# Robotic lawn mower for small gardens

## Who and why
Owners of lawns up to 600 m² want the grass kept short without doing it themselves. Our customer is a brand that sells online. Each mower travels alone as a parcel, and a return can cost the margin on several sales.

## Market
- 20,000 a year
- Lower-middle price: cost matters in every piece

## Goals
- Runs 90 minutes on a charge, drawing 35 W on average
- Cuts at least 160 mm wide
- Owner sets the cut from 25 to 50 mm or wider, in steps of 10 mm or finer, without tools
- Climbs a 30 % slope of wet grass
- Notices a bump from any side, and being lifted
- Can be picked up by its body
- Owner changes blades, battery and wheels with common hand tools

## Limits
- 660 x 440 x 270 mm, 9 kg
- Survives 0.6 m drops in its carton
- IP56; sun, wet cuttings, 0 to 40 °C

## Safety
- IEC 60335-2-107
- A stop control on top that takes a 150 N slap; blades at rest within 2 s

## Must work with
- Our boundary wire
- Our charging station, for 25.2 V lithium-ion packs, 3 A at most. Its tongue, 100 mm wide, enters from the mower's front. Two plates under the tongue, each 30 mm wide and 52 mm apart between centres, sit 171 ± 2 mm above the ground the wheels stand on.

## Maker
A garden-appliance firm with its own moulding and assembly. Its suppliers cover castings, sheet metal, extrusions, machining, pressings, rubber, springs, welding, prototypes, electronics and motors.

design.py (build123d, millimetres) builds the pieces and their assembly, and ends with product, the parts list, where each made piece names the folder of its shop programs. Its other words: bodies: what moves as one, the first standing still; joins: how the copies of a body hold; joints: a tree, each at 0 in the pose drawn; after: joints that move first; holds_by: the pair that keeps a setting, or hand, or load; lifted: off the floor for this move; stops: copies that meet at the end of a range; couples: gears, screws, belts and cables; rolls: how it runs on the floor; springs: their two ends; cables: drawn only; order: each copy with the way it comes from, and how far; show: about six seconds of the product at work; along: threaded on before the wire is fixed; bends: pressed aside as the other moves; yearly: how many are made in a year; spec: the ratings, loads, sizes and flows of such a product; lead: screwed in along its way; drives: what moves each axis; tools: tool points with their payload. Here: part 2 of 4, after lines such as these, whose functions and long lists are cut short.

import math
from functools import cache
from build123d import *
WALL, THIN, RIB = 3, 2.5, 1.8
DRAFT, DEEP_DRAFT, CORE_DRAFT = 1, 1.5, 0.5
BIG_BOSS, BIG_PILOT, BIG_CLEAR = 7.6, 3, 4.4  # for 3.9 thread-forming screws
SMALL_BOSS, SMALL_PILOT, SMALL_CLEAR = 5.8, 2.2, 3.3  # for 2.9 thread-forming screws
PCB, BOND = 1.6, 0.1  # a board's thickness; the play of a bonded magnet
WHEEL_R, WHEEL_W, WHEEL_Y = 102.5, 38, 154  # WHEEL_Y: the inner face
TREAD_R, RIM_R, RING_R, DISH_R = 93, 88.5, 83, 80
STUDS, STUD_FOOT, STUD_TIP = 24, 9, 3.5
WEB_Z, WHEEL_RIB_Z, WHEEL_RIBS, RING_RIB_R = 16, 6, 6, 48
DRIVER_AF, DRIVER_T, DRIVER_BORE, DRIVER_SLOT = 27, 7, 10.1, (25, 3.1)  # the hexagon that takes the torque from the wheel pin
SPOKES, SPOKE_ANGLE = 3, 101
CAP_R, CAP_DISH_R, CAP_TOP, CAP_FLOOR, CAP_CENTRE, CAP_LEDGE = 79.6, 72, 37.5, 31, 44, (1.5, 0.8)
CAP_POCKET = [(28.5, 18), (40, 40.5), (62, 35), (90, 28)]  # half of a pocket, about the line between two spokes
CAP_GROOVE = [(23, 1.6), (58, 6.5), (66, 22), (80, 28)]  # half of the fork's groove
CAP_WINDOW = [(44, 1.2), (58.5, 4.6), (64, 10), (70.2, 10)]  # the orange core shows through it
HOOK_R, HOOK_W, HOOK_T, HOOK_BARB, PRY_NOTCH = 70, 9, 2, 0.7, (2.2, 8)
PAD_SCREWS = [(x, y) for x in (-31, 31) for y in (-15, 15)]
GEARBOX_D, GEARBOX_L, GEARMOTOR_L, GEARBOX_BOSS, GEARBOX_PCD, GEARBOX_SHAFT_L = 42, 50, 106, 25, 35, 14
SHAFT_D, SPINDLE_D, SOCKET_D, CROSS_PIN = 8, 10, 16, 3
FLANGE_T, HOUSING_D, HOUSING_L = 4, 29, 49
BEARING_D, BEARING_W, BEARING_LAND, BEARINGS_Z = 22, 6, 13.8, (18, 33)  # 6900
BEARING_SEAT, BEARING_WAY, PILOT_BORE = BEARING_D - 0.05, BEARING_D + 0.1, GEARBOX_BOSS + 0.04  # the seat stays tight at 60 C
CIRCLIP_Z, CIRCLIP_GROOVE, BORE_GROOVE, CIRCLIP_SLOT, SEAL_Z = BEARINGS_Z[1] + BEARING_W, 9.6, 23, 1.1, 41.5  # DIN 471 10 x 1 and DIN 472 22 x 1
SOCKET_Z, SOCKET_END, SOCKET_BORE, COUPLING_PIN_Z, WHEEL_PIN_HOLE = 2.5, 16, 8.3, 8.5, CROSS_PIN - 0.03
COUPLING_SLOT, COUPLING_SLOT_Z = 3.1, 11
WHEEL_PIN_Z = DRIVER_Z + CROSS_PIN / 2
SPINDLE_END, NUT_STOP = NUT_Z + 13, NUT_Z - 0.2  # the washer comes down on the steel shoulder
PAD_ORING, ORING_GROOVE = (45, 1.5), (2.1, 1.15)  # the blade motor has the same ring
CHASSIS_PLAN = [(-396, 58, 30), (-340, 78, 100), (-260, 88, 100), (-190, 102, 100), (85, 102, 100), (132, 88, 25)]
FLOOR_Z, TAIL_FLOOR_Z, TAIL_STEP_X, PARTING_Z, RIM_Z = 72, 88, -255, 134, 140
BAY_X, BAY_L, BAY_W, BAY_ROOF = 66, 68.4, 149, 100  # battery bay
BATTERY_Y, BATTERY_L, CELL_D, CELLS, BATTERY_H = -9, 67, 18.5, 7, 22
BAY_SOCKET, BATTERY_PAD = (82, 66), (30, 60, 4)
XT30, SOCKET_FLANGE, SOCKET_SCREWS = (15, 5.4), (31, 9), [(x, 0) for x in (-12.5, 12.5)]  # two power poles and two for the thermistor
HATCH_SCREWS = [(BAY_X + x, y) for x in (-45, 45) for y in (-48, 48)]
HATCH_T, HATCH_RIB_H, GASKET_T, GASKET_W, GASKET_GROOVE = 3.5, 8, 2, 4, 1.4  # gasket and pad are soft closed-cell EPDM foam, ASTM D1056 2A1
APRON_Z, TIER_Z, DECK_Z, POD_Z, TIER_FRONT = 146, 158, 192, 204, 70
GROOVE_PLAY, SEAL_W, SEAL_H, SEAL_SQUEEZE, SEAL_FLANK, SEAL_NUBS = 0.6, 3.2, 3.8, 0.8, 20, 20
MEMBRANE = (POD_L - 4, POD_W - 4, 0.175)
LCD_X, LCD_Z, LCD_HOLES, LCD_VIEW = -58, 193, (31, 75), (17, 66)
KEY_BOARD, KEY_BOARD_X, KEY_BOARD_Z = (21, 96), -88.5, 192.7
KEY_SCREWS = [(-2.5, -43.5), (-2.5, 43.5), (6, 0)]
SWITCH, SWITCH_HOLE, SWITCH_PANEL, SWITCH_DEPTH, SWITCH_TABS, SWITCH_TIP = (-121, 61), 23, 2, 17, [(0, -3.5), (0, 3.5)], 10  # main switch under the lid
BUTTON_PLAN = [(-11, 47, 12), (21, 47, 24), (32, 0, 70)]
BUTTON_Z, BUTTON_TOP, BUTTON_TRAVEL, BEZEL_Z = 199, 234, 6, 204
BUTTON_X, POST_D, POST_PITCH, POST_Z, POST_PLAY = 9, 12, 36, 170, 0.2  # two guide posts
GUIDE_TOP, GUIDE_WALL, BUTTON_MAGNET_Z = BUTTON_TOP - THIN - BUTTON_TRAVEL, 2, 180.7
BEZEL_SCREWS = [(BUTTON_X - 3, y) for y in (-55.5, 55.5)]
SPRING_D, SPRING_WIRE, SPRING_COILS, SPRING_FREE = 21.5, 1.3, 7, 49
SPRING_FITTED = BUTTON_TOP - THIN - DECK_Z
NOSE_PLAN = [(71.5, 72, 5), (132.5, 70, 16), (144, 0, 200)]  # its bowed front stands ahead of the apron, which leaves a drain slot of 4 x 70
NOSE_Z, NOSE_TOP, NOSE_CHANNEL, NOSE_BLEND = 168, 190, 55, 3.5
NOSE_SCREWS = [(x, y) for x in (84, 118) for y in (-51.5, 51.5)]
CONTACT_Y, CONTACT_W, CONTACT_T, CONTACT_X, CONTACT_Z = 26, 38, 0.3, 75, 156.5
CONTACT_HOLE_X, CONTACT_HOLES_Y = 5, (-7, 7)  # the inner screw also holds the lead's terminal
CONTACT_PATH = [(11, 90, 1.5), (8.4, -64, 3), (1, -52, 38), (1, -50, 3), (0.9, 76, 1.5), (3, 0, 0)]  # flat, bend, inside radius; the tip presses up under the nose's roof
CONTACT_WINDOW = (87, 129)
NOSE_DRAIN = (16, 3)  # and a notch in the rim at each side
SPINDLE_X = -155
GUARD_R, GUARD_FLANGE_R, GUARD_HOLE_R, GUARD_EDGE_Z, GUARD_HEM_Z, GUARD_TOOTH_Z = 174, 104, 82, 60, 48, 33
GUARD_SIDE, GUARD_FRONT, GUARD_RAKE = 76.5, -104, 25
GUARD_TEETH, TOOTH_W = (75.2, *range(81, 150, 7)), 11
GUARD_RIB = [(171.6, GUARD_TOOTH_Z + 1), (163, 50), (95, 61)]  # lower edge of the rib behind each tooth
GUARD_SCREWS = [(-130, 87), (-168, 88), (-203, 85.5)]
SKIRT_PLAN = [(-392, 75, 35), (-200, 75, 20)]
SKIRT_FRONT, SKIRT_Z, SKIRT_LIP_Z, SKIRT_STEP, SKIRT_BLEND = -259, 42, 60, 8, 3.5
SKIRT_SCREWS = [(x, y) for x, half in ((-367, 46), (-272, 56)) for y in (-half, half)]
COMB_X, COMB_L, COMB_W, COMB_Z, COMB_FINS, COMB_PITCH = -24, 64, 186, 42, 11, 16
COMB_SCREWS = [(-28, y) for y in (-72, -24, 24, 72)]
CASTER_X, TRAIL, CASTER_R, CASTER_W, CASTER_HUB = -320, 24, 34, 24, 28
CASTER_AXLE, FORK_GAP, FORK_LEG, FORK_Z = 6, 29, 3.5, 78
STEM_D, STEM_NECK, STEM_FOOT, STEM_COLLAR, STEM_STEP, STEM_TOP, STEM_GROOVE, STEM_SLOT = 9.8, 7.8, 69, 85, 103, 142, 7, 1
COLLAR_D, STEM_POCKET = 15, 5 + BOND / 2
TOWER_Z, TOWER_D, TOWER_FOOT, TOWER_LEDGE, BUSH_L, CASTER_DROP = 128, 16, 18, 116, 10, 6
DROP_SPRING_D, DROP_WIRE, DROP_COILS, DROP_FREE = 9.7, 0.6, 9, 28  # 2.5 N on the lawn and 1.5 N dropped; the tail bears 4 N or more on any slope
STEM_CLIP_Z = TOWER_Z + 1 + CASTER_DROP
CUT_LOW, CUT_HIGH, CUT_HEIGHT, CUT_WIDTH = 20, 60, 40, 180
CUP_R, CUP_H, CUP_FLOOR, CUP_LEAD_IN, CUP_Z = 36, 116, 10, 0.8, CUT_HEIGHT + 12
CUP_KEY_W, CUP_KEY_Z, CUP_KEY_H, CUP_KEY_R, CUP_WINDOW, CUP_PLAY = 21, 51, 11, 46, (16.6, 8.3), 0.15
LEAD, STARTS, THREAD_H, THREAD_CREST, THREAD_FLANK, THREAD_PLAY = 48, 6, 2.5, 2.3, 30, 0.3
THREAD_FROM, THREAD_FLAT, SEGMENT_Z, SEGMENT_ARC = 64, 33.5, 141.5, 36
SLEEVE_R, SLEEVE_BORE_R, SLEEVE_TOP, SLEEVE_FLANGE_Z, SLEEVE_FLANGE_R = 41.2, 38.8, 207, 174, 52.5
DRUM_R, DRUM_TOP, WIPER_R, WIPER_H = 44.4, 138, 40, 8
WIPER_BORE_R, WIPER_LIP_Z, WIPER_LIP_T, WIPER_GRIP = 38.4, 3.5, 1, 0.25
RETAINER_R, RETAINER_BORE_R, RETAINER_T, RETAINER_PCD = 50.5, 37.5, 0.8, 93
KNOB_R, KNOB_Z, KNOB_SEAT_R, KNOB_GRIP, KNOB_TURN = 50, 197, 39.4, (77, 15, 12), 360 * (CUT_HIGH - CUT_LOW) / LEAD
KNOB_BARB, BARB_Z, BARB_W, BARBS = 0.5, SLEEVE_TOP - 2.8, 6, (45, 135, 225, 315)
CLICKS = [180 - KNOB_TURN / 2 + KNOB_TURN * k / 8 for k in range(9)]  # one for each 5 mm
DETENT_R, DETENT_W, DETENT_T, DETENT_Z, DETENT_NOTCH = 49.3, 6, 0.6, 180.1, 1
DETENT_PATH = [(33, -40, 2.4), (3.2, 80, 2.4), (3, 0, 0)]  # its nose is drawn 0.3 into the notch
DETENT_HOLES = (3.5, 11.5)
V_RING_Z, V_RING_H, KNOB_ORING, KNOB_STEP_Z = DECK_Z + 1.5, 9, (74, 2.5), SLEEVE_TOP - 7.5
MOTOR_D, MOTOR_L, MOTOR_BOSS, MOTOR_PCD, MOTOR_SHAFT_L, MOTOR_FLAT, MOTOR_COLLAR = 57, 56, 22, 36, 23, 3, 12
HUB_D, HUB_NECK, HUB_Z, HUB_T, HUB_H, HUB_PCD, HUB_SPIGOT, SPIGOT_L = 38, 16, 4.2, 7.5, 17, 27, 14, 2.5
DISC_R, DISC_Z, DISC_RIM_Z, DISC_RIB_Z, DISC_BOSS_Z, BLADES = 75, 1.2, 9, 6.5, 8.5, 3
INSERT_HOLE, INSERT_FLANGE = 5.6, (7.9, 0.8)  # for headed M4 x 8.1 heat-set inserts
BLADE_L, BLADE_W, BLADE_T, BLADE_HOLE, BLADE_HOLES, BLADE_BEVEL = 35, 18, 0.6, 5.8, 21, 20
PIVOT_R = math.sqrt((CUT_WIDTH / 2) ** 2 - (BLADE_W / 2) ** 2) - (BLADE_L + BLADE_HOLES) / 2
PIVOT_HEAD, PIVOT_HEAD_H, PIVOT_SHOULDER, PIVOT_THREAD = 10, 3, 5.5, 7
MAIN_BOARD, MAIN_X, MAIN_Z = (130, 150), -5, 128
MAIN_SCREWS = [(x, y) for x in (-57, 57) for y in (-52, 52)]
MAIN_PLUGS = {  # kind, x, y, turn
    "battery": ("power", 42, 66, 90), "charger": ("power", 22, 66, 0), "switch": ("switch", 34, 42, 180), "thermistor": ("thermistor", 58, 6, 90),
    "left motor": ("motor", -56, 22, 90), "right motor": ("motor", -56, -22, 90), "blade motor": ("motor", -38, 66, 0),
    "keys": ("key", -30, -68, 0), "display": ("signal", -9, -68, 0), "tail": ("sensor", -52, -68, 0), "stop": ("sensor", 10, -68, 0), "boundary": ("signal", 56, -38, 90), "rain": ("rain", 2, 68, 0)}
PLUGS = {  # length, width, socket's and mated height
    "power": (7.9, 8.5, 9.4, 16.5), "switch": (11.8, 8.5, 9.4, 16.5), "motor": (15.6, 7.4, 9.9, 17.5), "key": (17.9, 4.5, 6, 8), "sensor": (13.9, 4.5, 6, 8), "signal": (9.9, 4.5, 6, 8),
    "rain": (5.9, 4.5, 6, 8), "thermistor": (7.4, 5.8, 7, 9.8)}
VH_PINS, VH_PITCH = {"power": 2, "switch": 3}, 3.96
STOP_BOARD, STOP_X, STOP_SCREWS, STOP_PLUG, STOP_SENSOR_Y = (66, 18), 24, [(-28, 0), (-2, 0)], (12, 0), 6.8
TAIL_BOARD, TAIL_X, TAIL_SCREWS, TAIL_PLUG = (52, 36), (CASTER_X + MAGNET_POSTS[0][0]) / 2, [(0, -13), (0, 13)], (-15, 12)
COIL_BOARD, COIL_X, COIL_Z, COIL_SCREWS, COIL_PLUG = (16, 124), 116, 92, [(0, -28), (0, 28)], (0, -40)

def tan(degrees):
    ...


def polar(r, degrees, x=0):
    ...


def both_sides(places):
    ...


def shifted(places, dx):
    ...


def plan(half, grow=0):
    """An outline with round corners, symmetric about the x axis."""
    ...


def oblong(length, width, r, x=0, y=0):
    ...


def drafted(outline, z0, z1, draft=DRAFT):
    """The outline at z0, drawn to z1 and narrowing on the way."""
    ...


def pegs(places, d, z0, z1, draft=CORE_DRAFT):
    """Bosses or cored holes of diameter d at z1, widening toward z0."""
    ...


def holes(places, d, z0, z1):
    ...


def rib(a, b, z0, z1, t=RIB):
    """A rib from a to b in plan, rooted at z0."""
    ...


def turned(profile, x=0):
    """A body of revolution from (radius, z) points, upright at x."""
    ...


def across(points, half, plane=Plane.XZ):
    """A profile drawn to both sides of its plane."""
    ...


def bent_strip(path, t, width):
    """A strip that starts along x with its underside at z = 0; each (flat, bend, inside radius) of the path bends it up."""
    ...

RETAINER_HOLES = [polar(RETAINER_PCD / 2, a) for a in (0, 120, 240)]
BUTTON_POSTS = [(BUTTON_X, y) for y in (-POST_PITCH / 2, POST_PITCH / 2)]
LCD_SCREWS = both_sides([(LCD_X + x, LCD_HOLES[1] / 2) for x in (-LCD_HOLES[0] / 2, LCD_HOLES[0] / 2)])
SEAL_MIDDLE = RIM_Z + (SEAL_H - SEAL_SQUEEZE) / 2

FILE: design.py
def make_main_seal():
    """Drawn free: tongue and groove squeeze the six-sided cord by a fifth, with about 1 N a mm, and it fills 81 % of its room. The nubs hold it in the groove."""
    line = Pos(0, 0, SEAL_MIDDLE) * plan(CHASSIS_PLAN, -WALL / 2).wire()
    with BuildPart() as seal:
        for side in (-1, 1):
            add(drafted(plan(CHASSIS_PLAN, (SEAL_W - WALL) / 2), SEAL_MIDDLE, SEAL_MIDDLE + side * SEAL_H / 2, SEAL_FLANK))
            add(drafted(plan(CHASSIS_PLAN, -(SEAL_W + WALL) / 2), SEAL_MIDDLE, SEAL_MIDDLE + side * SEAL_H / 2, -SEAL_FLANK), mode=Mode.SUBTRACT)
        with Locations(*[Plane(line @ (k / SEAL_NUBS), x_dir=line % (k / SEAL_NUBS), z_dir=(0, 0, 1)) for k in range(SEAL_NUBS)]):
            Cylinder(1, SEAL_W + 1, rotation=(90, 0, 0))
    return seal.part


def gasket_ring(play=0):
    with BuildSketch() as ring:
        RectangleRounded(BAY_L + 2 + 2 * GASKET_W + play, BAY_W + 2 + 2 * GASKET_W + play, 7)
        RectangleRounded(BAY_L + 2 - play, BAY_W + 2 - play, 3, mode=Mode.SUBTRACT)
    return ring.sketch


def make_battery_hatch():
    with BuildPart() as hatch:
        add(drafted(oblong(BAY_L + 32, BAY_W + 16, 14), 0, -HATCH_T, 3))
        extrude(gasket_ring(0.8), amount=-GASKET_GROOVE, mode=Mode.SUBTRACT)
        add(drafted(gasket_ring(THIN - GASKET_W), -HATCH_T, -HATCH_T - HATCH_RIB_H))  # backs the gasket between the screws
        add([rib((x, -BAY_W / 2 + 0.4), (x, BAY_W / 2 - 0.4), 0, WALL) for x in (-BAY_L / 2 + 1.5, -12, 12, BAY_L / 2 - 1.5)])  # locate the hatch and carry the battery
        add(holes(shifted(HATCH_SCREWS, -BAY_X), BIG_CLEAR, 0, -HATCH_T), mode=Mode.SUBTRACT)
    return hatch.part


def make_hatch_gasket():
    with BuildPart() as gasket:
        extrude(gasket_ring(), amount=GASKET_T)
    return gasket.part


def make_battery_pad():
    with BuildPart() as pad:
        extrude(oblong(*BATTERY_PAD[:2], 4), amount=BATTERY_PAD[2])
    return pad.part


def guard_profile(depth):
    """From the flange under the floor over the shelf to the hem, depth below the outer face."""
    return [(GUARD_HOLE_R, FLOOR_Z - depth), (GUARD_FLANGE_R - 0.1 * depth, FLOOR_Z - depth), (GUARD_R - 1.5 - 0.5 * depth, GUARD_EDGE_Z + 1 - 0.9 * depth),
            (GUARD_R - depth, GUARD_EDGE_Z - 0.5 - 0.5 * depth), (GUARD_R + 0.4 - depth, GUARD_HEM_Z)]


def guard_bounds(depth=0):
    rise, front = FLOOR_Z + 2 - GUARD_HEM_Z, GUARD_FRONT - depth
    with BuildPart() as bounds:
        add(drafted(oblong(300, 120, 0, SPINDLE_X - 50, GUARD_SIDE + 60), GUARD_HEM_Z, FLOOR_Z + 2))
        add(across([(front, GUARD_HEM_Z), (front - rise * tan(GUARD_RAKE), FLOOR_Z + 2), (50, FLOOR_Z + 2), (50, GUARD_HEM_Z)], 250), mode=Mode.SUBTRACT)
    return bounds.part


def make_left_guard():
    edge = GUARD_R + 0.35 - WALL / 2
    with BuildPart() as ribs:
        add([rib(polar(max(GUARD_RIB[-1][0] + 1, (GUARD_SIDE + 3.5) / polar(1, a)[1]), a, SPINDLE_X), polar(edge, a, SPINDLE_X), FLOOR_Z, GUARD_TOOTH_Z, THIN) for a in GUARD_TEETH])
        add(turned([*guard_profile(WALL / 2), (edge, GUARD_RIB[0][1]), *GUARD_RIB], SPINDLE_X), mode=Mode.INTERSECT)
    with BuildPart() as tooth:
        with BuildSketch(Plane.XY.offset(GUARD_HEM_Z)):
            Rectangle(WALL - 0.2, TOOTH_W)
        with BuildSketch(Plane.XY.offset(GUARD_TOOTH_Z)):
            Rectangle(WALL - 1, TOOTH_W - 3)
        loft()
    with BuildPart() as cheek:  # closes the raked end toward the wheel
        add(turned([(GUARD_RIB[-1][0] + 1, FLOOR_Z - WALL / 2), *guard_profile(WALL / 2)[1:], (GUARD_RIB[-1][0] + 2, GUARD_HEM_Z)], SPINDLE_X))
        add(guard_bounds(), mode=Mode.INTERSECT)
        add(guard_bounds(WALL), mode=Mode.SUBTRACT)
    with BuildPart() as guard:
        add(turned(guard_profile(0) + guard_profile(WALL)[::-1], SPINDLE_X))
        add(guard_bounds(), mode=Mode.INTERSECT)
        with Locations(*[Location(polar(edge, a, SPINDLE_X), a) for a in GUARD_TEETH]):
            add(tooth.part)
        add([ribs.part, cheek.part])
        add(holes(GUARD_SCREWS, BIG_CLEAR, FLOOR_Z - WALL, FLOOR_Z), mode=Mode.SUBTRACT)
    return guard.part


def make_right_guard():
    left = make_left_guard()
    with BuildPart() as guard:
        add(left)
        mirror(about=Plane.XZ, mode=Mode.REPLACE)
    return guard.part


def make_front_comb():
    """Combs the grass ahead of the disc and keeps fingers from it."""
    under, rear, front = FLOOR_Z - WALL, COMB_X - COMB_L / 2 + 2, COMB_X + COMB_L / 2 - 2
    with BuildPart() as fins:
        add([rib((rear, y), (front, y), under, COMB_Z, THIN) for y in ((k - (COMB_FINS - 1) / 2) * COMB_PITCH for k in range(COMB_FINS))])
        add(across([(front - 22, COMB_Z), (front + 1, COMB_Z), (front + 1, under - 4)], COMB_W / 2), mode=Mode.SUBTRACT)
    with BuildPart() as comb:
        add([*drafted(oblong(COMB_L, COMB_W, 8, COMB_X), FLOOR_Z, under, 3), fins.part])
        add(holes(COMB_SCREWS, BIG_CLEAR, under, FLOOR_Z), mode=Mode.SUBTRACT)
    return comb.part


def skirt_body(depth):
    """A wall that runs out through a cove to a lip with a round edge."""
    lip = SKIRT_LIP_Z - depth
    with BuildPart() as body:
        add(drafted(plan(SKIRT_PLAN, -depth), SKIRT_Z, lip) + drafted(plan(SKIRT_PLAN, -SKIRT_STEP - depth), lip, TAIL_FLOOR_Z - depth))
        step = body.faces().filter_by(Axis.Z).sort_by(Axis.Z)[1]
        fillet(step.outer_wire().edges(), SKIRT_BLEND - depth)
        fillet(body.faces().filter_by(Axis.Z).sort_by(Axis.Z)[1].inner_wires()[0].edges(), SKIRT_BLEND + depth)
    return body.part


def skirt_front():
    return across([(SKIRT_FRONT, SKIRT_Z), (-150, SKIRT_Z), (-150, TAIL_FLOOR_Z), (SKIRT_FRONT - 1.6, TAIL_FLOOR_Z)], 100)


def make_tail_skirt():
    with BuildPart() as skirt:
        add(skirt_body(0))
        add([skirt_body(THIN), skirt_front()], mode=Mode.SUBTRACT)
        add(holes([(CASTER_X, 0)], 88, TAIL_FLOOR_Z - THIN, TAIL_FLOOR_Z) + holes(SKIRT_SCREWS, BIG_CLEAR, TAIL_FLOOR_Z - THIN, TAIL_FLOOR_Z), mode=Mode.SUBTRACT)
    return skirt.part


def nose_body(depth):
    """A low table for the contacts between two ramps that guide the station's tongue."""
    rear, front, top, table = NOSE_PLAN[0][0], NOSE_PLAN[-1][0], NOSE_TOP - depth, NOSE_Z - depth
    brow, toe = (rear + 12 - depth / 4, top), (front - 24 - depth / 4, table)
    with BuildPart() as body:
        with BuildSketch(Plane.XZ) as side:
            Polygon((rear - 5, APRON_Z), (front, APRON_Z), (front, table), toe, brow, (rear - 5, top), align=None)
            for corner, r in ((brow, 15 - depth), (toe, 10 + depth)):
                fillet(side.vertices().sort_by_distance((*corner, 0))[0], r)
        extrude(amount=90, both=True)
        add(drafted(plan(NOSE_PLAN, -depth), APRON_Z, NOSE_TOP + 1, 3), mode=Mode.INTERSECT)
        crown = body.faces().filter_by(lambda face: face.normal_at().Z > 0.5).edges()
        fillet([edge for edge in crown if crown.count(edge) == 1], NOSE_BLEND - depth)
        channel = [(NOSE_CHANNEL + depth, table), (NOSE_CHANNEL + depth + 4, NOSE_TOP + 1)]
        add(across([*channel, *[(-y, z) for y, z in channel[::-1]]], 200, Plane.YZ), mode=Mode.SUBTRACT)
    return body.part


CONTACT_SCREWS = both_sides([(CONTACT_X + CONTACT_HOLE_X, CONTACT_Y + y) for y in CONTACT_HOLES_Y])


def nose_drains():
    (width, height), middle = NOSE_DRAIN, sum(x for x, _ in NOSE_SCREWS) / len(NOSE_SCREWS)
    return [drafted(oblong(width, 8, 0, x, y), APRON_Z, APRON_Z + height, 5)[0] for x, y in both_sides([(middle, NOSE_PLAN[1][1])])]


def make_charging_nose():
    under, seat = NOSE_Z - THIN, CONTACT_Z + CONTACT_T
    with BuildPart() as nose:
        add(nose_body(0))
        add(nose_body(THIN), mode=Mode.SUBTRACT)
        add(pegs(NOSE_SCREWS, BIG_BOSS, under, APRON_Z) + pegs(CONTACT_SCREWS, SMALL_BOSS, under, seat))
        add(pegs(NOSE_SCREWS, BIG_PILOT - 0.1, APRON_Z, under - 0.5) + pegs(CONTACT_SCREWS, SMALL_PILOT, seat, under + 1), mode=Mode.SUBTRACT)
        with BuildSketch(Plane.XY.offset(NOSE_Z)):
            with Locations(*both_sides([(sum(CONTACT_WINDOW) / 2, CONTACT_Y)])):
                RectangleRounded(CONTACT_WINDOW[1] - CONTACT_WINDOW[0], CONTACT_W + 1, 0.8)
        extrude(amount=-THIN, mode=Mode.SUBTRACT)
        add(nose_drains(), mode=Mode.SUBTRACT)
    return nose.part


def make_charge_contact():
    with BuildPart() as contact:
        add(bent_strip(CONTACT_PATH, CONTACT_T, CONTACT_W))
        add(holes([(CONTACT_HOLE_X, y) for y in CONTACT_HOLES_Y], SMALL_CLEAR, 0, CONTACT_T), mode=Mode.SUBTRACT)
    return contact.part


def make_stop_button():
    roof = BUTTON_TOP - THIN
    with BuildPart() as button:
        add(drafted(plan(BUTTON_PLAN), BUTTON_Z, BUTTON_TOP, DEEP_DRAFT))
        fillet(button.faces().sort_by(Axis.Z)[-1].edges(), 1.5)
        add(drafted(plan(BUTTON_PLAN, 2.2), BUTTON_Z, BUTTON_Z + THIN))  # flange under the bezel
        add(drafted(plan(BUTTON_PLAN, -THIN), BUTTON_Z, roof, DEEP_DRAFT), mode=Mode.SUBTRACT)
        seat = BUTTON_MAGNET_Z + 5
        add(pegs(BUTTON_POSTS, POST_D, roof, POST_Z))  # guided over 55 mm; they carry the magnets, north pole up
        add(pegs(BUTTON_POSTS, 8 + BOND, POST_Z, seat) + pegs(BUTTON_POSTS, 6.4, seat, roof), mode=Mode.SUBTRACT)
    return button.part


def make_button_bezel():
    with BuildPart() as bezel:
        add(drafted(plan(BUTTON_PLAN, 5.2), DECK_Z, BEZEL_Z))
        fillet(bezel.faces().sort_by(Axis.Z)[-1].edges(), 1.5)
        add(pegs(BEZEL_SCREWS, SMALL_BOSS + 2, DECK_Z, BEZEL_Z - 2, DRAFT))
        add(drafted(plan(BUTTON_PLAN, 3), DECK_Z, BEZEL_Z - THIN) + drafted(plan(BUTTON_PLAN, 0.6), BEZEL_Z - THIN, BEZEL_Z)
            + pegs(BEZEL_SCREWS, SMALL_PILOT, DECK_Z, BEZEL_Z - 4), mode=Mode.SUBTRACT)
        with Locations((BUTTON_X + 22, 0, DECK_Z)):  # drain
            Box(20, 8, 4, mode=Mode.SUBTRACT)
    return bezel.part


def make_stop_spring():
    return make_ring(SPRING_D - 2 * SPRING_WIRE, SPRING_D, SPRING_FITTED)


def make_key_membrane():
    with BuildPart() as membrane:
        extrude(oblong(*MEMBRANE[:2], 6), amount=MEMBRANE[2])
    return membrane.part


def bare_board(size, screws):
    with BuildPart() as board:
        with BuildSketch():
            RectangleRounded(*size, 2)
            with Locations(*screws):
                Circle(1.6, mode=Mode.SUBTRACT)
        extrude(amount=PCB)
    return board.part


def make_main_board():
    with BuildPart() as board:
        add(bare_board(MAIN_BOARD, MAIN_SCREWS))
        for kind, x, y, turn in (plug for plug in MAIN_PLUGS.values() if plug[0] in VH_PINS):
            with Locations(Location((x, y), turn)):
                with GridLocations(VH_PITCH, 0, VH_PINS[kind], 1):  # JST VH
                    Hole(0.85)
    return board.part


def make_key_board():
    return bare_board(KEY_BOARD, KEY_SCREWS)


def make_stop_board():
    return bare_board(STOP_BOARD, STOP_SCREWS)


def make_tail_board():
    return bare_board(TAIL_BOARD, TAIL_SCREWS)


def make_boundary_board():
    return bare_board(COIL_BOARD, COIL_SCREWS)


GEARBOX_SCREWS = [polar(GEARBOX_PCD / 2, a) for a in (45, 135, 225, 315)]
MOTOR_SCREWS = [polar(MOTOR_PCD / 2, a) for a in (45, 135, 225, 315)]
HUB_SCREWS = [polar(HUB_PCD / 2, a) for a in (60, 180, 300)]
PIVOTS = [polar(PIVOT_R, 360 * k / BLADES) for k in range(BLADES)]


def o_ring_groove(z):
    r, (width, depth) = PAD_ORING[0] / 2, ORING_GROOVE
    return turned([(r, z), (r + width, z), (r + width, z + depth), (r, z + depth)])


def housing_bore():
    """From the flange to the bearings' shoulder: the gearbox's pilot, the circlip's groove and one seat for both bearings."""
    near, way, seat = BEARINGS_Z[0], BEARING_WAY / 2, BEARING_SEAT / 2
    return [(PILOT_BORE / 2, 0), (PILOT_BORE / 2, 2.2), (way + 0.45, 2.2), (way + 0.45, near - 4.5), (way, near - 3.5), (way, near - CIRCLIP_SLOT), (BORE_GROOVE / 2, near - CIRCLIP_SLOT), (BORE_GROOVE / 2, near),
            (way, near), (seat, near + 0.5), (seat, CIRCLIP_Z)]


def make_bearing_housing():
    seal = BEARING_D / 2
    with BuildPart() as housing:
        add(drafted(oblong(74, 54, 14), 0, FLANGE_T) + pegs([(0, 0)], HOUSING_D - 0.8, FLANGE_T, HOUSING_L))
        add([rib(polar(HOUSING_D / 2 - 1.5, a), polar(25, a), FLANGE_T, 24, THIN) for a in (0, 90, 180, 270)])
        add(turned([(0, 0), *housing_bore(), (seal - 1.5, CIRCLIP_Z), (seal - 1.5, SEAL_Z), (seal, SEAL_Z), (seal, HOUSING_L - 0.6), (seal + 0.4, HOUSING_L), (0, HOUSING_L)]), mode=Mode.SUBTRACT)
        add(o_ring_groove(0), mode=Mode.SUBTRACT)
        add(holes(PAD_SCREWS, BIG_CLEAR, 0, FLANGE_T) + holes(GEARBOX_SCREWS, 3.4, 0, FLANGE_T), mode=Mode.SUBTRACT)
    return housing.part

def make_wheel_spindle():
    r, shoulder = SPINDLE_D / 2, BEARINGS_Z[0]
    with BuildPart() as spindle:
        add(turned([(0, SOCKET_Z), (SOCKET_D / 2, SOCKET_Z), (SOCKET_D / 2, SOCKET_END), (6.5, SOCKET_END), (6.5, shoulder), (r, shoulder), (r, CIRCLIP_Z), (CIRCLIP_GROOVE / 2, CIRCLIP_Z),
                    (CIRCLIP_GROOVE / 2, CIRCLIP_Z + CIRCLIP_SLOT), (r, CIRCLIP_Z + CIRCLIP_SLOT), (r, NUT_STOP - 0.8), (r - 0.2, NUT_STOP), (4, NUT_STOP), (4, SPINDLE_END - 0.8), (3.2, SPINDLE_END), (0, SPINDLE_END)]))
        add(turned([(0, SOCKET_Z), (SOCKET_BORE / 2 + 0.5, SOCKET_Z), (SOCKET_BORE / 2, SOCKET_Z + 0.5), (SOCKET_BORE / 2, GEARBOX_SHAFT_L + 1), (0, GEARBOX_SHAFT_L + 1)]), mode=Mode.SUBTRACT)
        with BuildSketch(Plane.XY.offset(SOCKET_Z)):  # the coupling pin drives in this slot
            Rectangle(SOCKET_D + 2, COUPLING_SLOT)
        extrude(amount=COUPLING_SLOT_Z - SOCKET_Z, mode=Mode.SUBTRACT)
        with Locations((0, 0, WHEEL_PIN_Z)):
            Cylinder(WHEEL_PIN_HOLE / 2, SPINDLE_D + 2, rotation=(0, 90, 0), mode=Mode.SUBTRACT)
    return spindle.part


def hexagon(flats, r=1):
    with BuildSketch() as outline:
        RegularPolygon(flats / 2, 6, major_radius=False)
        fillet(outline.vertices(), r)
    return outline.sketch


def make_wheel_driver():
    """z = 0 is the face toward the mower, with the slot for the wheel pin. At 8 N m its flats press the wheel with 10 MPa."""
    with BuildPart() as driver:
        extrude(hexagon(DRIVER_AF), amount=DRIVER_T)
        extrude(oblong(*DRIVER_SLOT, 0.5), amount=CROSS_PIN, mode=Mode.SUBTRACT)
        add(holes([(0, 0)], DRIVER_BORE, 0, DRIVER_T), mode=Mode.SUBTRACT)
    return driver.part


def make_wheel_core():
    face, web = WHEEL_W - WALL, WEB_Z + WALL
    with BuildPart() as core:
        add(turned([(0, WEB_Z), (DISH_R, WEB_Z), (RING_R - 0.3, face - WALL), (RIM_R - WALL, face - WALL), (RIM_R - WALL + 0.5, 2), (RIM_R, 2), (RIM_R - 0.3, face), (RING_R, face), (RING_R - 0.1, WHEEL_W),
                    (DISH_R + 0.1, WHEEL_W), (DISH_R, face - 2), (DISH_R - THIN, web), (0, web)]))
        add(drafted(hexagon(DRIVER_AF + 2 * WALL, WALL), WEB_Z, WEB_Z - DRIVER_T))  # pocket for the driver
        add([rib(polar(DRIVER_AF / 2 + 2, a), polar(DISH_R - 1, a), WEB_Z, WHEEL_RIB_Z, 2) for a in range(30, 390, 360 // WHEEL_RIBS)])
        add(turned([(RING_RIB_R - 1, WEB_Z), (RING_RIB_R + 1, WEB_Z), (RING_RIB_R + 0.85, WHEEL_RIB_Z), (RING_RIB_R - 0.85, WHEEL_RIB_Z)]))
        extrude(hexagon(DRIVER_AF - 0.09).moved(Pos(0, 0, WEB_Z)), amount=-DRIVER_T, mode=Mode.SUBTRACT)
        add(holes([(0, 0)], SPINDLE_D + 0.1, WEB_Z, web), mode=Mode.SUBTRACT)
        with BuildSketch(Plane.XY.offset(WEB_Z)):  # slots for the cap's hooks
            with PolarLocations(HOOK_R + 1.7, SPOKES):
                Rectangle(3.6, HOOK_W + 0.6)
        extrude(amount=WALL, mode=Mode.SUBTRACT)
    return core.part


def make_tyre():
    face, middle = WHEEL_W - WALL, WHEEL_W / 2
    with BuildPart() as stud:
        for z, tip, less in ((middle, WHEEL_R, 0), (WHEEL_W - 1.5, WHEEL_R - 0.4, 0.6)):
            with BuildSketch(Plane.XY.offset(z)):
                Polygon((TREAD_R - 1, less - STUD_FOOT / 2), (tip, less / 2 - STUD_TIP / 2), (tip, STUD_TIP / 2 - less / 2), (TREAD_R - 1, STUD_FOOT / 2 - less), align=None)
        loft()
    with BuildPart() as tyre:
        add(turned([(RIM_R - WALL + 0.5, 0), (TREAD_R - 1.2, 0), (TREAD_R - 0.3, 1), (TREAD_R, middle), (TREAD_R - 0.3, WHEEL_W - 1), (TREAD_R - 1.2, WHEEL_W), (RING_R - 0.1, WHEEL_W), (RING_R, face),
                    (RIM_R - 0.3, face), (RIM_R, 2), (RIM_R - WALL + 0.5, 2)]))
        with PolarLocations(0, STUDS):
            add(stud.part)
        with PolarLocations(0, STUDS, 180 / STUDS):
            add(stud.part.mirror(Plane.XY.offset(middle)))
    return tyre.part


def fan(half, count=SPOKES, turn=0, grow=0):
    """Outlines that are symmetric about a radius, spaced evenly."""
    with BuildSketch() as one:
        Polygon(*[(x, -y) for x, y in half], *half[::-1], align=None)
        if grow:
            offset(amount=grow)
    return Sketch([Rot(0, 0, turn + 360 * k / count) * one.face() for k in range(count)])


def make_hub_cap():
    low, web = CAP_FLOOR - 2, WEB_Z + WALL
    with BuildPart() as hollows:
        add(drafted(fan(CAP_POCKET, turn=60), CAP_TOP, CAP_FLOOR, 8) + drafted(fan(CAP_GROOVE), CAP_TOP, CAP_FLOOR, 8))
        add(drafted(fan(CAP_POCKET, turn=60, grow=CAP_LEDGE[0]), CAP_TOP, CAP_TOP - CAP_LEDGE[1], 30))  # a ledge round each pocket
        add(turned([(0, CAP_FLOOR), (CAP_DISH_R - 1, CAP_FLOOR), (CAP_DISH_R, CAP_TOP), (0, CAP_TOP)]), mode=Mode.INTERSECT)
    with BuildPart() as coring:
        add(turned([(0, low), (CAP_DISH_R - 1.5, low), (CAP_DISH_R - 1.7, CAP_TOP - THIN), (0, CAP_TOP - THIN)]))
        add(drafted(fan(CAP_POCKET, turn=60, grow=1.8), CAP_TOP, low, 8) + drafted(fan(CAP_GROOVE, grow=1.8), CAP_TOP, low, 8), mode=Mode.SUBTRACT)
    with BuildPart() as hook:  # its barb holds on a slope of 45 degrees, so that the cap can be prised off
        tip, end = WEB_Z + 0.1 - HOOK_BARB, WEB_Z - 4
        add(across([(HOOK_R + 0.2, low), (HOOK_R, tip + HOOK_BARB), (HOOK_R - HOOK_BARB, tip), (HOOK_R - HOOK_BARB, tip - 0.4), (HOOK_R + 0.6, end), (HOOK_R + HOOK_T, end), (HOOK_R + HOOK_T + 0.3, low)], HOOK_W))
        add(drafted(oblong(10, HOOK_W + 0.3, 0, HOOK_R), low, end, CORE_DRAFT), mode=Mode.INTERSECT)
    with BuildPart() as cap:
        add(turned([(0, low), (CAP_DISH_R + 1.5, low), (CAP_DISH_R + 2, CAP_TOP - 4), (CAP_R, CAP_TOP - 2.5), (CAP_R - 0.1, CAP_TOP), (CAP_DISH_R + 4, CAP_TOP), (CAP_DISH_R - 1, CAP_TOP - 1), (CAP_DISH_R - 6, CAP_TOP), (0, CAP_TOP)]))
        add([hollows.part, coring.part], mode=Mode.SUBTRACT)
        add(drafted(hexagon(CAP_CENTRE, 4).rotate(Axis.Z, 30), CAP_TOP, WHEEL_W, 30))
        add(drafted(fan(CAP_WINDOW), low, CAP_FLOOR, 0.1), mode=Mode.SUBTRACT)
        with PolarLocations(0, SPOKES):
            add(hook.part)
        add(Rot(0, 0, 360 / SPOKES) * drafted(oblong(2 * PRY_NOTCH[0], PRY_NOTCH[1], 0.5, CAP_R), CAP_TOP, low, 1)[0], mode=Mode.SUBTRACT)  # for a screwdriver
        add([rib(polar(CAP_DISH_R - 1, a - 6), polar(CAP_DISH_R - 1, a + 6), low, web, 1.5) for a in (60, 180, 300)])  # feet on the wheel's web
    return cap.part


def thread_rib(section, first, arc, z):
    """A length of right-hand thread from the angle first; section: (radius, height) points about z there."""
    path = Edge.make_helix(LEAD, LEAD * arc / 360, CUP_R)
    face = Face(Wire.make_polygon([(r, 0, h) for r, h in section]))
    return Location((0, 0, z), (0, 0, first)) * Solid.sweep(face, Wire([path]), is_frenet=True)


def ridge_half(r):
    """Half the width of the cup's thread at radius r."""
    return THREAD_CREST / 2 + (CUP_R + THREAD_H - r) * tan(THREAD_FLANK)


def make_motor_cup():
    floor, pitch = CUP_FLOOR + WALL, LEAD / STARTS
    section = [(r, side * ridge_half(r)) for side, radii in ((-1, (CUP_R - 0.6, CUP_R + THREAD_H)), (1, (CUP_R + THREAD_H, CUP_R - 0.6))) for r in radii]
    first = SEGMENT_Z - CUP_Z + pitch / 2 - LEAD * 20 / 360  # where a ridge passes 10 degrees; the sleeve's segments lie at 30, 90 and so on
    with BuildPart() as thread:
        add([thread_rib(section, 10, 160, first + k * pitch) for k in range(-6, 4) if THREAD_FROM - 16 < first + k * pitch < CUP_H - 8])
        add(Pos(0, 0, (THREAD_FROM + CUP_H - 1) / 2) * across([(-THREAD_FLAT, 0), (THREAD_FLAT, 0), (THREAD_FLAT - 2, 45), (2 - THREAD_FLAT, 45)], (CUP_H - 1 - THREAD_FROM) / 2, Plane.XY), mode=Mode.INTERSECT)
    keys, (wide, high) = [Location((0, 0, CUP_KEY_Z + CUP_KEY_H / 2), (0, 0, turn)) * Rot(-90, 0, 0) for turn in (0, 180)], CUP_WINDOW
    channel = oblong(wide, high + 0.3, 0, 0, (high - CUP_KEY_H - 0.3) / 2)
    with BuildPart() as cup:
        Cylinder(CUP_R, CUP_H, align=(Align.CENTER, Align.CENTER, Align.MIN))
        chamfer(cup.edges().filter_by(GeomType.CIRCLE).sort_by(Axis.Z)[0], CUP_LEAD_IN)
        add([thread.part, Rot(0, 0, 180) * thread.part] + [p * drafted(oblong(CUP_KEY_W, CUP_KEY_H + 0.1, 1), CUP_R - 3, CUP_KEY_R, CORE_DRAFT)[0] for p in keys])
        add(pegs([(0, 0)], 2 * CUP_R - 6.2, CUP_H, floor) + pegs([(0, 0)], 2 * CUP_R - 5.6, 0, CUP_FLOOR, DRAFT)
            + [p * drafted(channel, CUP_KEY_R, floor_r, CORE_DRAFT)[0] for p, floor_r in zip(keys, (CUP_R - 6, CUP_R + 0.5))], mode=Mode.SUBTRACT)  # the motor's plug goes in through one key
        add(holes([(0, 0)], MOTOR_BOSS + 0.1, CUP_FLOOR, floor) + holes(MOTOR_SCREWS, 4.4, CUP_FLOOR, floor) + [o_ring_groove(floor - ORING_GROOVE[1])], mode=Mode.SUBTRACT)
    return cup.part


def segment_places():
    return [(30 + 360 * k / STARTS - SEGMENT_ARC / 2, SEGMENT_ARC, SEGMENT_Z - LEAD * SEGMENT_ARC / 720) for k in range(STARTS)]


def make_height_sleeve():
    tip, root, flange = CUP_R + THREAD_PLAY, SLEEVE_BORE_R + 0.6, SLEEVE_FLANGE_Z + WALL
    half = [(r, LEAD / STARTS / 2 - ridge_half(r) - THREAD_PLAY / 2) for r in (tip, root)]
    with BuildPart() as sleeve:
        add(turned([(SLEEVE_BORE_R + 0.1, PARTING_Z), (SLEEVE_R - 0.4, PARTING_Z), (SLEEVE_R, PARTING_Z + 0.8), (SLEEVE_R + 0.4, SLEEVE_FLANGE_Z), (SLEEVE_FLANGE_R, SLEEVE_FLANGE_Z), (SLEEVE_FLANGE_R - 0.1, flange),
                    (SLEEVE_R + 0.4, flange), (SLEEVE_R + 0.12, SLEEVE_TOP - 1), (SLEEVE_R - 0.3, SLEEVE_TOP), (KNOB_SEAT_R, SLEEVE_TOP), (KNOB_SEAT_R, BARB_Z + 0.3),
                    (KNOB_SEAT_R + KNOB_BARB, BARB_Z), (KNOB_SEAT_R + KNOB_BARB, BARB_Z - 1), (KNOB_SEAT_R, BARB_Z - 2.7), (SLEEVE_BORE_R, SEGMENT_Z)]))
        add([thread_rib([(r, -h) for r, h in half] + half[::-1], *place) for place in segment_places()])
        notch = across([(0, flange - DETENT_NOTCH), (2.4, flange + 0.5), (-2.4, flange + 0.5)], DETENT_W / 2 + 1, Plane.YZ)
        with Locations(*[Location(polar(DETENT_R, a), a) for a in CLICKS]):
            add(notch, mode=Mode.SUBTRACT)
        add(drafted(oblong(8, 6.3, 0, SLEEVE_R - 1), SLEEVE_TOP, SLEEVE_TOP - 6), mode=Mode.SUBTRACT)  # keyway for the knob
    return sleeve.part


def over_barbs(z0, z1):
    """The room of the steel that reaches through the knob's roof to its barbs."""
    return [Rot(0, 0, a) * drafted(oblong(1.5, BARB_W + 0.6, 0, KNOB_SEAT_R + 0.6), z1, z0, DRAFT)[0] for a in BARBS]


def make_height_knob():
    top, spigot, land = SLEEVE_TOP + THIN, KNOB_SEAT_R, KNOB_SEAT_R - 0.82 * KNOB_ORING[1]
    length, width, height = KNOB_GRIP
    with BuildPart() as knob:
        add(turned([(0, top), (KNOB_R - 2, top), (KNOB_R - 0.3, top - 2), (KNOB_R, KNOB_Z), (KNOB_R - 2, KNOB_Z), (KNOB_R - 2.2, SLEEVE_TOP), (spigot, SLEEVE_TOP), (spigot, BARB_Z), (spigot - 0.2, KNOB_STEP_Z),
                    (land, KNOB_STEP_Z), (land, KNOB_STEP_Z - 2.8), (land - 0.4, KNOB_STEP_Z - 4.5), (land - 1.2, KNOB_STEP_Z - 4.5), (land - 1.4, SLEEVE_TOP), (0, SLEEVE_TOP)]))
        grip = [(-length / 2, 3, 2.8), (-length / 2 + 14, width / 2, 10), (length / 2, width / 2, 6)]  # its narrow end points at the scale
        add(drafted(plan(grip), top, top + height, 3) + drafted(oblong(3.4, 6, 0, spigot + 0.7), SLEEVE_TOP, SLEEVE_TOP - 5))
        fillet(knob.faces().sort_by(Axis.Z)[-1].edges(), 1.5)
        add([rib(polar(SLEEVE_R + 1, a + 22.5), polar(KNOB_R - 1.5, a + 22.5), SLEEVE_TOP, V_RING_Z + V_RING_H, 1.5) for a in range(0, 360, 45)])  # back the V-ring
        barb = across([(spigot - 1, BARB_Z), (spigot + KNOB_BARB - 0.12, BARB_Z), (spigot + KNOB_BARB - 0.12, BARB_Z - 0.6), (spigot - 0.3, BARB_Z - 2.5), (spigot - 1, BARB_Z - 2.5)], BARB_W / 2)
        add([Rot(0, 0, a) * barb for a in BARBS])
        add(over_barbs(BARB_Z, top), mode=Mode.SUBTRACT)
        hollow = [(3.4 - length / 2, 1.8, 1), (14.5 - length / 2, width / 2 - 2.3, 8), (length / 2 - 3.2, width / 2 - 2.3, 3.7)]
        add(drafted(plan(hollow), SLEEVE_TOP, top + height - THIN, 2), mode=Mode.SUBTRACT)
    return knob.part


def make_detent_spring():
    with BuildPart() as spring:
        add(bent_strip(DETENT_PATH, DETENT_T, DETENT_W))
        add(holes([(x, 0) for x in DETENT_HOLES], 3, 0, DETENT_T), mode=Mode.SUBTRACT)
    return spring.part


def make_cup_wiper():
    """z = 0 is the chassis' underside. The lip points at the lawn and presses the cup with 3 N in all; it lies 3.5 above the cup's end at the highest cut."""
    tip, out = CUP_R - WIPER_GRIP, WIPER_R + 0.3
    return turned([(WIPER_BORE_R, 0), (out, 0), (out, WIPER_H - 1), (WIPER_R - 0.3, WIPER_H), (tip + 1.3, WIPER_H), (tip, WIPER_LIP_Z + 0.4), (tip, WIPER_LIP_Z), (tip + WIPER_LIP_T, WIPER_LIP_Z),
                   (tip + WIPER_LIP_T + 0.7, WIPER_H - 2), (WIPER_BORE_R - 0.1, WIPER_H - 2)])


def make_wiper_retainer():
    with BuildPart() as ring:
        with BuildSketch():
            Circle(RETAINER_R)
            Circle(RETAINER_BORE_R, mode=Mode.SUBTRACT)
            with Locations(*RETAINER_HOLES):
                Circle(SMALL_CLEAR / 2, mode=Mode.SUBTRACT)
        extrude(amount=RETAINER_T)
    return ring.part


def make_blade_hub():
    """z = 0 is the face that the disc is screwed to. The end screw clamps it against the collar of the motor's shaft."""
    with BuildPart() as hub:
        add(turned([(SHAFT_D / 2, -SPIGOT_L), (HUB_SPIGOT / 2 - 0.4, -SPIGOT_L), (HUB_SPIGOT / 2, 0.4 - SPIGOT_L), (HUB_SPIGOT / 2, 0), (HUB_D / 2, 0), (HUB_D / 2, HUB_T), (HUB_NECK / 2, HUB_T), (HUB_NECK / 2, HUB_H),
                    (SHAFT_D / 2 + 0.5, HUB_H), (SHAFT_D / 2, HUB_H - 0.5)]))
        add(holes(HUB_SCREWS, 4, 0, HUB_T), mode=Mode.SUBTRACT)  # M4
        with BuildSketch(Plane.YZ):  # M4, for the set screw
            with Locations((0, HUB_T / 2)):
                Circle(2)
        extrude(amount=HUB_D / 2, mode=Mode.SUBTRACT)
    return hub.part


def make_blade_disc():
    """z = 0 is the cutting plane."""
    with BuildPart() as disc:
        add(turned([(HUB_SPIGOT / 2 + 0.05, DISC_Z), (DISC_R - 3, DISC_Z), (DISC_R - 0.2, DISC_Z + 2.5), (DISC_R, DISC_RIM_Z), (DISC_R - 2.4, DISC_RIM_Z), (DISC_R - 2.6, HUB_Z + 1), (DISC_R - 3.6, HUB_Z), (HUB_SPIGOT / 2 + 0.05, HUB_Z)]))
        add(pegs(PIVOTS, 11.5, HUB_Z, DISC_BOSS_Z, DRAFT) + [rib(polar(HUB_D / 2 + 2, a), polar(DISC_R - 1.2, a), HUB_Z, DISC_RIB_Z) for a in range(0, 360, 40)])
        add(holes(PIVOTS, INSERT_HOLE, DISC_Z, DISC_BOSS_Z) + holes(HUB_SCREWS, 4.4, DISC_Z, HUB_Z), mode=Mode.SUBTRACT)
    return disc.part


def make_blade():
    """Two edges and two holes give four positions."""
    bevel = BLADE_T / tan(BLADE_BEVEL)
    with BuildPart() as blade:
        add(across([(-BLADE_W / 2, 0), (BLADE_W / 2, 0), (BLADE_W / 2 - bevel, BLADE_T), (bevel - BLADE_W / 2, BLADE_T)], BLADE_L / 2, Plane.YZ))
        with GridLocations(BLADE_HOLES, 0, 2, 1):
            Hole(BLADE_HOLE / 2)
    return blade.part


def make_blade_screw():
    """z = 0 is the face under the head; the shoulder leaves the blade free to swing."""
    with BuildPart() as screw:
        add(turned([(0, -PIVOT_HEAD_H), (PIVOT_HEAD / 2 - 1, -PIVOT_HEAD_H), (PIVOT_HEAD / 2, 1 - PIVOT_HEAD_H), (PIVOT_HEAD / 2, 0), (PIVOT_SHOULDER / 2, 0), (PIVOT_SHOULDER / 2, DISC_Z),
                    (1.77, DISC_Z), (1.77, DISC_Z + 0.7), (2, DISC_Z + 0.7), (2, DISC_Z + PIVOT_THREAD), (0, DISC_Z + PIVOT_THREAD)]))  # M4
        with BuildSketch(Plane.XY.offset(-PIVOT_HEAD_H)):
            RegularPolygon(1.5, 6, major_radius=False)
        extrude(amount=2.2, mode=Mode.SUBTRACT)
    return screw.part


def make_caster_fork():
    """On the swivel's axis, z from the lawn."""
    inner, outer, foot = FORK_GAP / 2, FORK_GAP / 2 + FORK_LEG, CASTER_R - 8
    with BuildPart() as legs:
        with BuildSketch(Plane.XZ):
            with BuildLine():
                eye = CenterArc((-TRAIL, CASTER_R), 8, 184, 150)
                Polyline(eye @ 1, (11, FORK_Z - 8), (12, FORK_Z), (-TRAIL - 10, FORK_Z), eye @ 0)
            make_face()
        extrude(amount=outer + 1, both=True)
        section = [(inner - 0.4, FORK_Z), (outer + 0.5, FORK_Z), (outer, foot), (inner + 0.1, foot)]
        add(Compound([across([(side * y, z) for y, z in section], 50, Plane.YZ) for side in (-1, 1)]), mode=Mode.INTERSECT)
    with BuildPart() as fork:
        add(drafted(oblong(TRAIL + 22, 2 * outer + 1, 0, 1 - TRAIL / 2), FORK_Z, FORK_Z + WALL))
        add([legs.part, *pegs([(0, 0)], STEM_D + 6, FORK_Z + WALL, STEM_COLLAR, DRAFT), *pegs([(0, 0)], STEM_D + 5.6, FORK_Z, STEM_FOOT - 2, DRAFT), rib((0, -inner - 1), (0, inner + 1), FORK_Z, STEM_FOOT + 1, THIN)])
        add(pegs([(0, 0)], STEM_D - 0.14, STEM_COLLAR, FORK_Z) + pegs([(0, 0)], STEM_D - 0.14, STEM_FOOT - 2, FORK_Z), mode=Mode.SUBTRACT)
        with Locations((-TRAIL, 0, CASTER_R)):
            Cylinder(CASTER_AXLE / 2 + 0.05, 2 * outer + 2, rotation=(90, 0, 0), mode=Mode.SUBTRACT)
    return fork.part


def stem_foot():
    """From the lower end over the collar to the step that the spring stands on."""
    r, collar = STEM_D / 2, TAIL_FLOOR_Z - 1
    return [(0, STEM_FOOT), (r - 0.6, STEM_FOOT), (r, STEM_FOOT + 0.6), (r, STEM_COLLAR), (COLLAR_D / 2, STEM_COLLAR), (COLLAR_D / 2, collar), (r, collar), (r, STEM_STEP), (STEM_NECK / 2, STEM_STEP)]


def make_caster_stem():
    r = STEM_NECK / 2
    with BuildPart() as stem:  # the foot is knurled
        add(turned([*stem_foot(), (r, STEM_CLIP_Z), (STEM_GROOVE / 2, STEM_CLIP_Z), (STEM_GROOVE / 2, STEM_CLIP_Z + STEM_SLOT), (r, STEM_CLIP_Z + STEM_SLOT), (r, STEM_TOP - 0.5), (r - 0.5, STEM_TOP),
                    (STEM_POCKET / 2, STEM_TOP), (STEM_POCKET / 2, STEM_TOP - 3), (0, STEM_TOP - 3)]))
    return stem.part


def make_caster_spring():
    return make_ring(DROP_SPRING_D - 2 * DROP_WIRE, DROP_SPRING_D, TOWER_LEDGE - STEM_STEP)


def make_caster_wheel():
    half, rim = CASTER_W / 2, CASTER_R - 4.6
    with BuildPart() as wheel:
        with BuildSketch(Plane.XZ):
            with BuildLine():
                upper = [(CASTER_R - 2, half), (rim + 0.3, half), (rim + 1, 1.4), (6.2, 1.4), (5.9, CASTER_HUB / 2), (CASTER_AXLE / 2 + 0.23, CASTER_HUB / 2)]
                Polyline(*upper, (CASTER_AXLE / 2 + 0.1, 0), *[(r, -z) for r, z in upper[::-1]])
                ThreePointArc((CASTER_R - 2, -half), (CASTER_R, 0), (CASTER_R - 2, half))
            make_face()
        revolve(axis=Axis.Z)
        add([rib(polar(5, a), polar(rim + 2, a), side * 1.4, side * (half - 3)) for a in range(0, 360, 60) for side in (-1, 1)])
    return wheel.part


AXLE_GRIP = FORK_GAP + 2 * FORK_LEG + 0.6


def make_caster_axle():
    r = CASTER_AXLE / 2
    with BuildPart() as axle:
        add(turned([(0, -2), (4.6, -2), (5, -1.6), (5, 0), (r, 0), (r, AXLE_GRIP), (2.5, AXLE_GRIP), (2.5, AXLE_GRIP + 0.8), (r, AXLE_GRIP + 0.8), (r, AXLE_GRIP + 2.5), (r - 0.5, AXLE_GRIP + 3), (0, AXLE_GRIP + 3)]))
    return axle.part


# Bought parts


def make_gearbox():
    with BuildPart() as box:
        add(turned([(0, -GEARBOX_L), (GEARBOX_D / 2, -GEARBOX_L), (GEARBOX_D / 2, -0.4), (GEARBOX_D / 2 - 0.4, 0), (GEARBOX_BOSS / 2, 0), (GEARBOX_BOSS / 2, 2), (0, 2)]))
        add([turned([(GEARBOX_D / 2 - 0.4, z), (GEARBOX_D / 2, z), (GEARBOX_D / 2, z + 0.5), (GEARBOX_D / 2 - 0.4, z + 0.5)]) for z in (-10, 5 - GEARBOX_L)], mode=Mode.SUBTRACT)
        add(holes(GEARBOX_SCREWS, 3, 0, -8) + holes([(0, 0)], SHAFT_D + 0.1, 2, -12), mode=Mode.SUBTRACT)
    return box.part


# A Micro-Fit socket lies sunk in each motor's end cap, and opens along its place's z axis
WHEEL_SOCKET, BLADE_SOCKET = Plane((-8, 0, 5 - GEARMOTOR_L), (0, 1, 0), (-1, 0, 0)).location, Location((0, 17.4, CUP_KEY_Z + CUP_KEY_H - CUP_WINDOW[1] / 2 - CUP_FLOOR - WALL), (-90, 0, 0))


def sunk_socket(place):
    length, width, height, mated = PLUGS["motor"]
    return [place * room for room in (*socket_room("motor"), Pos(0, 0, height) * Box(length + 0.4, width + 0.4, mated, align=(Align.CENTER, Align.CENTER, Align.MIN), mode=Mode.PRIVATE))]


def make_wheel_motor():
    with BuildPart() as motor:
        add(turned([(0, -GEARBOX_L), (GEARBOX_D / 2 - 0.2, -GEARBOX_L), (GEARBOX_D / 2 - 0.2, 10 - GEARMOTOR_L), (GEARBOX_D / 2 - 1, 10 - GEARMOTOR_L), (GEARBOX_D / 2 - 1, 1 - GEARMOTOR_L), (GEARBOX_D / 2 - 2, -GEARMOTOR_L), (0, -GEARMOTOR_L)]))
        add(sunk_socket(WHEEL_SOCKET), mode=Mode.SUBTRACT)
    return motor.part  # the Hall sensors lie under the end cap


def make_gearbox_shaft():
    with BuildPart() as shaft:
        add(turned([(0, -12), (SHAFT_D / 2 - 0.01, -12), (SHAFT_D / 2 - 0.01, GEARBOX_SHAFT_L - 0.5), (SHAFT_D / 2 - 0.5, GEARBOX_SHAFT_L), (0, GEARBOX_SHAFT_L)]))
        with Locations((0, 0, COUPLING_PIN_Z)):
            Cylinder(CROSS_PIN / 2, SHAFT_D + 2, rotation=(0, 90, 0), mode=Mode.SUBTRACT)
    return shaft.part


def make_blade_motor():
    """Stator and case; z = 0 is the flange, and the shaft points down."""
    r = MOTOR_D / 2
    with BuildPart() as motor:
        add(turned([(SHAFT_D / 2 + 0.05, -2), (MOTOR_BOSS / 2, -2), (MOTOR_BOSS / 2, 0), (r, 0), (r, 9), (r - 0.4, 9), (r - 0.4, MOTOR_L - 17), (r, MOTOR_L - 17), (r, MOTOR_L - 1.5), (r - 1.5, MOTOR_L), (0, MOTOR_L),
                    (0, MOTOR_L - 3), (SHAFT_D / 2 + 0.05, MOTOR_L - 3), (SHAFT_D / 2 + 0.05, MOTOR_L - 10.8), (13.4, MOTOR_L - 10.8), (13.4, 9.8), (SHAFT_D / 2 + 0.05, 9.8)]))
        add(holes(MOTOR_SCREWS, 4, 0, 7) + sunk_socket(BLADE_SOCKET), mode=Mode.SUBTRACT)
    return motor.part


def make_blade_rotor():
    """The shaft has a collar for the hub, a flat, and M4 in its end."""
    r, collar = SHAFT_D / 2 - 0.01, CUT_HEIGHT + HUB_Z + HUB_H - CUP_Z - CUP_FLOOR - WALL
    with BuildPart() as rotor:
        add(turned([(0, -MOTOR_SHAFT_L), (r - 0.5, -MOTOR_SHAFT_L), (r, 0.5 - MOTOR_SHAFT_L), (r, collar), (MOTOR_COLLAR / 2, collar), (MOTOR_COLLAR / 2, -2.4), (r, -2.4),
                    (r, 9.85), (13, 9.85), (13, MOTOR_L - 10.85), (r, MOTOR_L - 10.85), (r, MOTOR_L - 4), (0, MOTOR_L - 4)]))
        with Locations((MOTOR_FLAT + 2, 0, 6 - MOTOR_SHAFT_L)):  # flat, 7 across
            Box(4, SHAFT_D, 12, mode=Mode.SUBTRACT)
        add(holes([(0, 0)], 4, -MOTOR_SHAFT_L, 11 - MOTOR_SHAFT_L), mode=Mode.SUBTRACT)
    return rotor.part


def make_battery():
    """Seven cells side by side in a shrink sleeve, with the protection board on top."""
    with BuildPart() as pack:
        with BuildSketch(Plane.YZ):
            with Locations((0, CELL_D / 2)):
                with GridLocations(CELL_D, 0, CELLS, 1):
                    Circle(CELL_D / 2)
                Rectangle((CELLS - 1) * CELL_D, CELL_D * 0.6)
        extrude(amount=BATTERY_L / 2, both=True)
        extrude(oblong(44, 112, 3).moved(Pos(0, 0, CELL_D / 2)), amount=BATTERY_H - CELL_D / 2)
    return pack.part


def make_battery_socket():
    """XT30 (2+2) with a flange, in the roof of the bay; z = 0 is the roof's upper face."""
    with BuildPart() as socket:
        extrude(oblong(*SOCKET_FLANGE, 3), amount=3)
        extrude(oblong(*XT30, 0), amount=-WALL - 5)
        extrude(oblong(XT30[0] - 2, XT30[1] - 2, 1).moved(Pos(0, 0, -WALL - 5)), amount=5, mode=Mode.SUBTRACT)
        add(holes(SOCKET_SCREWS, SMALL_CLEAR, 0, 3), mode=Mode.SUBTRACT)
    return socket.part


def make_battery_plug():
    with BuildPart() as plug:
        extrude(oblong(*XT30, 1), amount=-6)
        extrude(oblong(XT30[0] - 1.94, XT30[1] - 1.94, 1), amount=5)
    return plug.part


def socket_room(kind):
    """The hollow of a socket, and its keyway."""
    length, width, height, _ = PLUGS[kind]
    return [Solid.extrude(Pos(0, 0, z) * outline.face(), (0, 0, height)) for outline, z in ((oblong(length - 1.2, width - 1.2, 0), 1.5), (oblong(2, 1, 0, 0, width / 2 - 0.4), 2.5))]


def make_socket(kind):
    length, width, height, _ = PLUGS[kind]
    with BuildPart() as socket:
        extrude(oblong(length, width, 0), amount=height)
        add(socket_room(kind), mode=Mode.SUBTRACT)
    return socket.part


def make_plug(kind):
    length, width, height, mated = PLUGS[kind]
    with BuildPart() as plug:
        extrude(oblong(length - 1.2, width - 1.14, 0).moved(Pos(0, 0, 1.5)), amount=mated - 1.5)  # friction lock
        extrude(oblong(1.8, 1, 0, 0, width / 2 - 0.5).moved(Pos(0, 0, 3)), amount=mated - 3)
        extrude(oblong(length, width, 0).moved(Pos(0, 0, height + 0.5)), amount=mated - height - 0.5)
    return plug.part


def make_main_switch():
    """Round rocker switch for a 23 hole; z = 0 is the panel's face, and two sprung wings grip its back."""
    r = SWITCH_HOLE / 2 - 0.15
    with BuildPart() as body:
        add(turned([(0, -SWITCH_DEPTH), (r, -SWITCH_DEPTH), (r, 0), (13, 0), (13, 1.2), (12, 2.2), (0, 2.2)]))
        wing = across([(r - 1, -SWITCH_PANEL), (r + 0.8, -SWITCH_PANEL), (r + 0.8, -SWITCH_PANEL - 1), (r - 0.2, 1 - SWITCH_DEPTH), (r - 1, 1 - SWITCH_DEPTH)], 2.5)
        add([wing, Rot(0, 0, 180) * wing])
        Sphere(9.8, mode=Mode.SUBTRACT)
        with Locations(*on_top(SWITCH_TABS, -SWITCH_DEPTH - 4)):
            Box(6.3, 0.8, 8)
    return body.part


def make_switch_rocker():
    """Drawn switched on."""
    slope = 10 * tan(SWITCH_TIP)
    with BuildPart() as rocker:
        Sphere(9.6)
        add(Rot(SWITCH_TIP, 0, 0) * across([(-10, -4.8), (10, -4.8), (10, 2 + slope), (0, 2), (-10, 2 + slope)], 10, Plane.YZ), mode=Mode.INTERSECT)
    return rocker.part


def make_flag_terminal():
    """For a 6.3 x 0.8 tab that hangs from z = 0; the lead leaves along x."""
    with BuildPart() as terminal:
        with Locations((0, 0, -4.5)):
            Box(7.5, 2.6, 8)
            Box(6.3, 0.74, 8, mode=Mode.SUBTRACT)
        with Locations((0, 0, -10)):
            Cylinder(1.8, 10, rotation=(0, 90, 0))
    return terminal.part


def make_display():
    """1602 module: 80 x 36, holes 75 x 31; z = 0 is the board's front face."""
    with BuildPart() as display:
        extrude(oblong(36, 80, 0), amount=-PCB)
        extrude(oblong(24.3, 71.3, 0), amount=7.6)
        extrude(oblong(16, 64.5, 0).moved(Pos(0, 0, 7.6)), amount=-0.5, mode=Mode.SUBTRACT)
        extrude(oblong(19, 42, 0, 0, -8).moved(Pos(0, 0, -PCB)), amount=-6)  # I2C backpack
        add(holes(shifted(LCD_SCREWS, -LCD_X), 2.5, 0, -PCB), mode=Mode.SUBTRACT)
    return display.part


def make_pan_screw(d, length, head, high, pointed=True):
    tip = [(0.1 * d, -length), (d / 2, 0.8 * d - length)] if pointed else [(0.38 * d, -length), (d / 2, 0.12 * d - length)]
    with BuildPart() as screw:
        add(turned([(0, -length), *tip, (d / 2, 0), (head / 2, 0), (head / 2, 0.55 * high), (0.32 * head, high), (0, high)]))
        with BuildSketch(Plane.XY.offset(high)):
            Rectangle(0.5 * head, 0.12 * head)
            Rectangle(0.12 * head, 0.5 * head)
        extrude(amount=-0.55 * high, mode=Mode.SUBTRACT)
    return screw.part


def make_socket_screw(d, length, head, key):
    """A cap screw, or without a head a set screw."""
    top = [(d / 2, 0), (head / 2, 0), (head / 2, 0.9 * d), (0.45 * head, d), (0, d)] if head else [(d / 2, 0), (0, 0)]
    with BuildPart() as screw:
        add(turned([(0, -length), (0.38 * d, -length), (d / 2, 0.12 * d - length), *top]))
        with BuildSketch(Plane.XY.offset(top[-1][1])):
            RegularPolygon(key / 2, 6, major_radius=False)
        extrude(amount=-0.55 * d, mode=Mode.SUBTRACT)
    return screw.part


def make_nut(d, flats, high, collar=0):
    with BuildPart() as nut:
        with BuildSketch():
            RegularPolygon(flats / 2, 6, major_radius=False)
        extrude(amount=high)
        if collar:
            add(pegs([(0, 0)], 0.8 * flats, high, high + collar, 20))
        add(holes([(0, 0)], d, 0, high + collar), mode=Mode.SUBTRACT)
    return nut.part


def make_ring(bore, outside, high):
    """Washers, inserts and bearing rings."""
    return turned([(bore / 2, 0), (outside / 2, 0), (outside / 2, high), (bore / 2, high)])
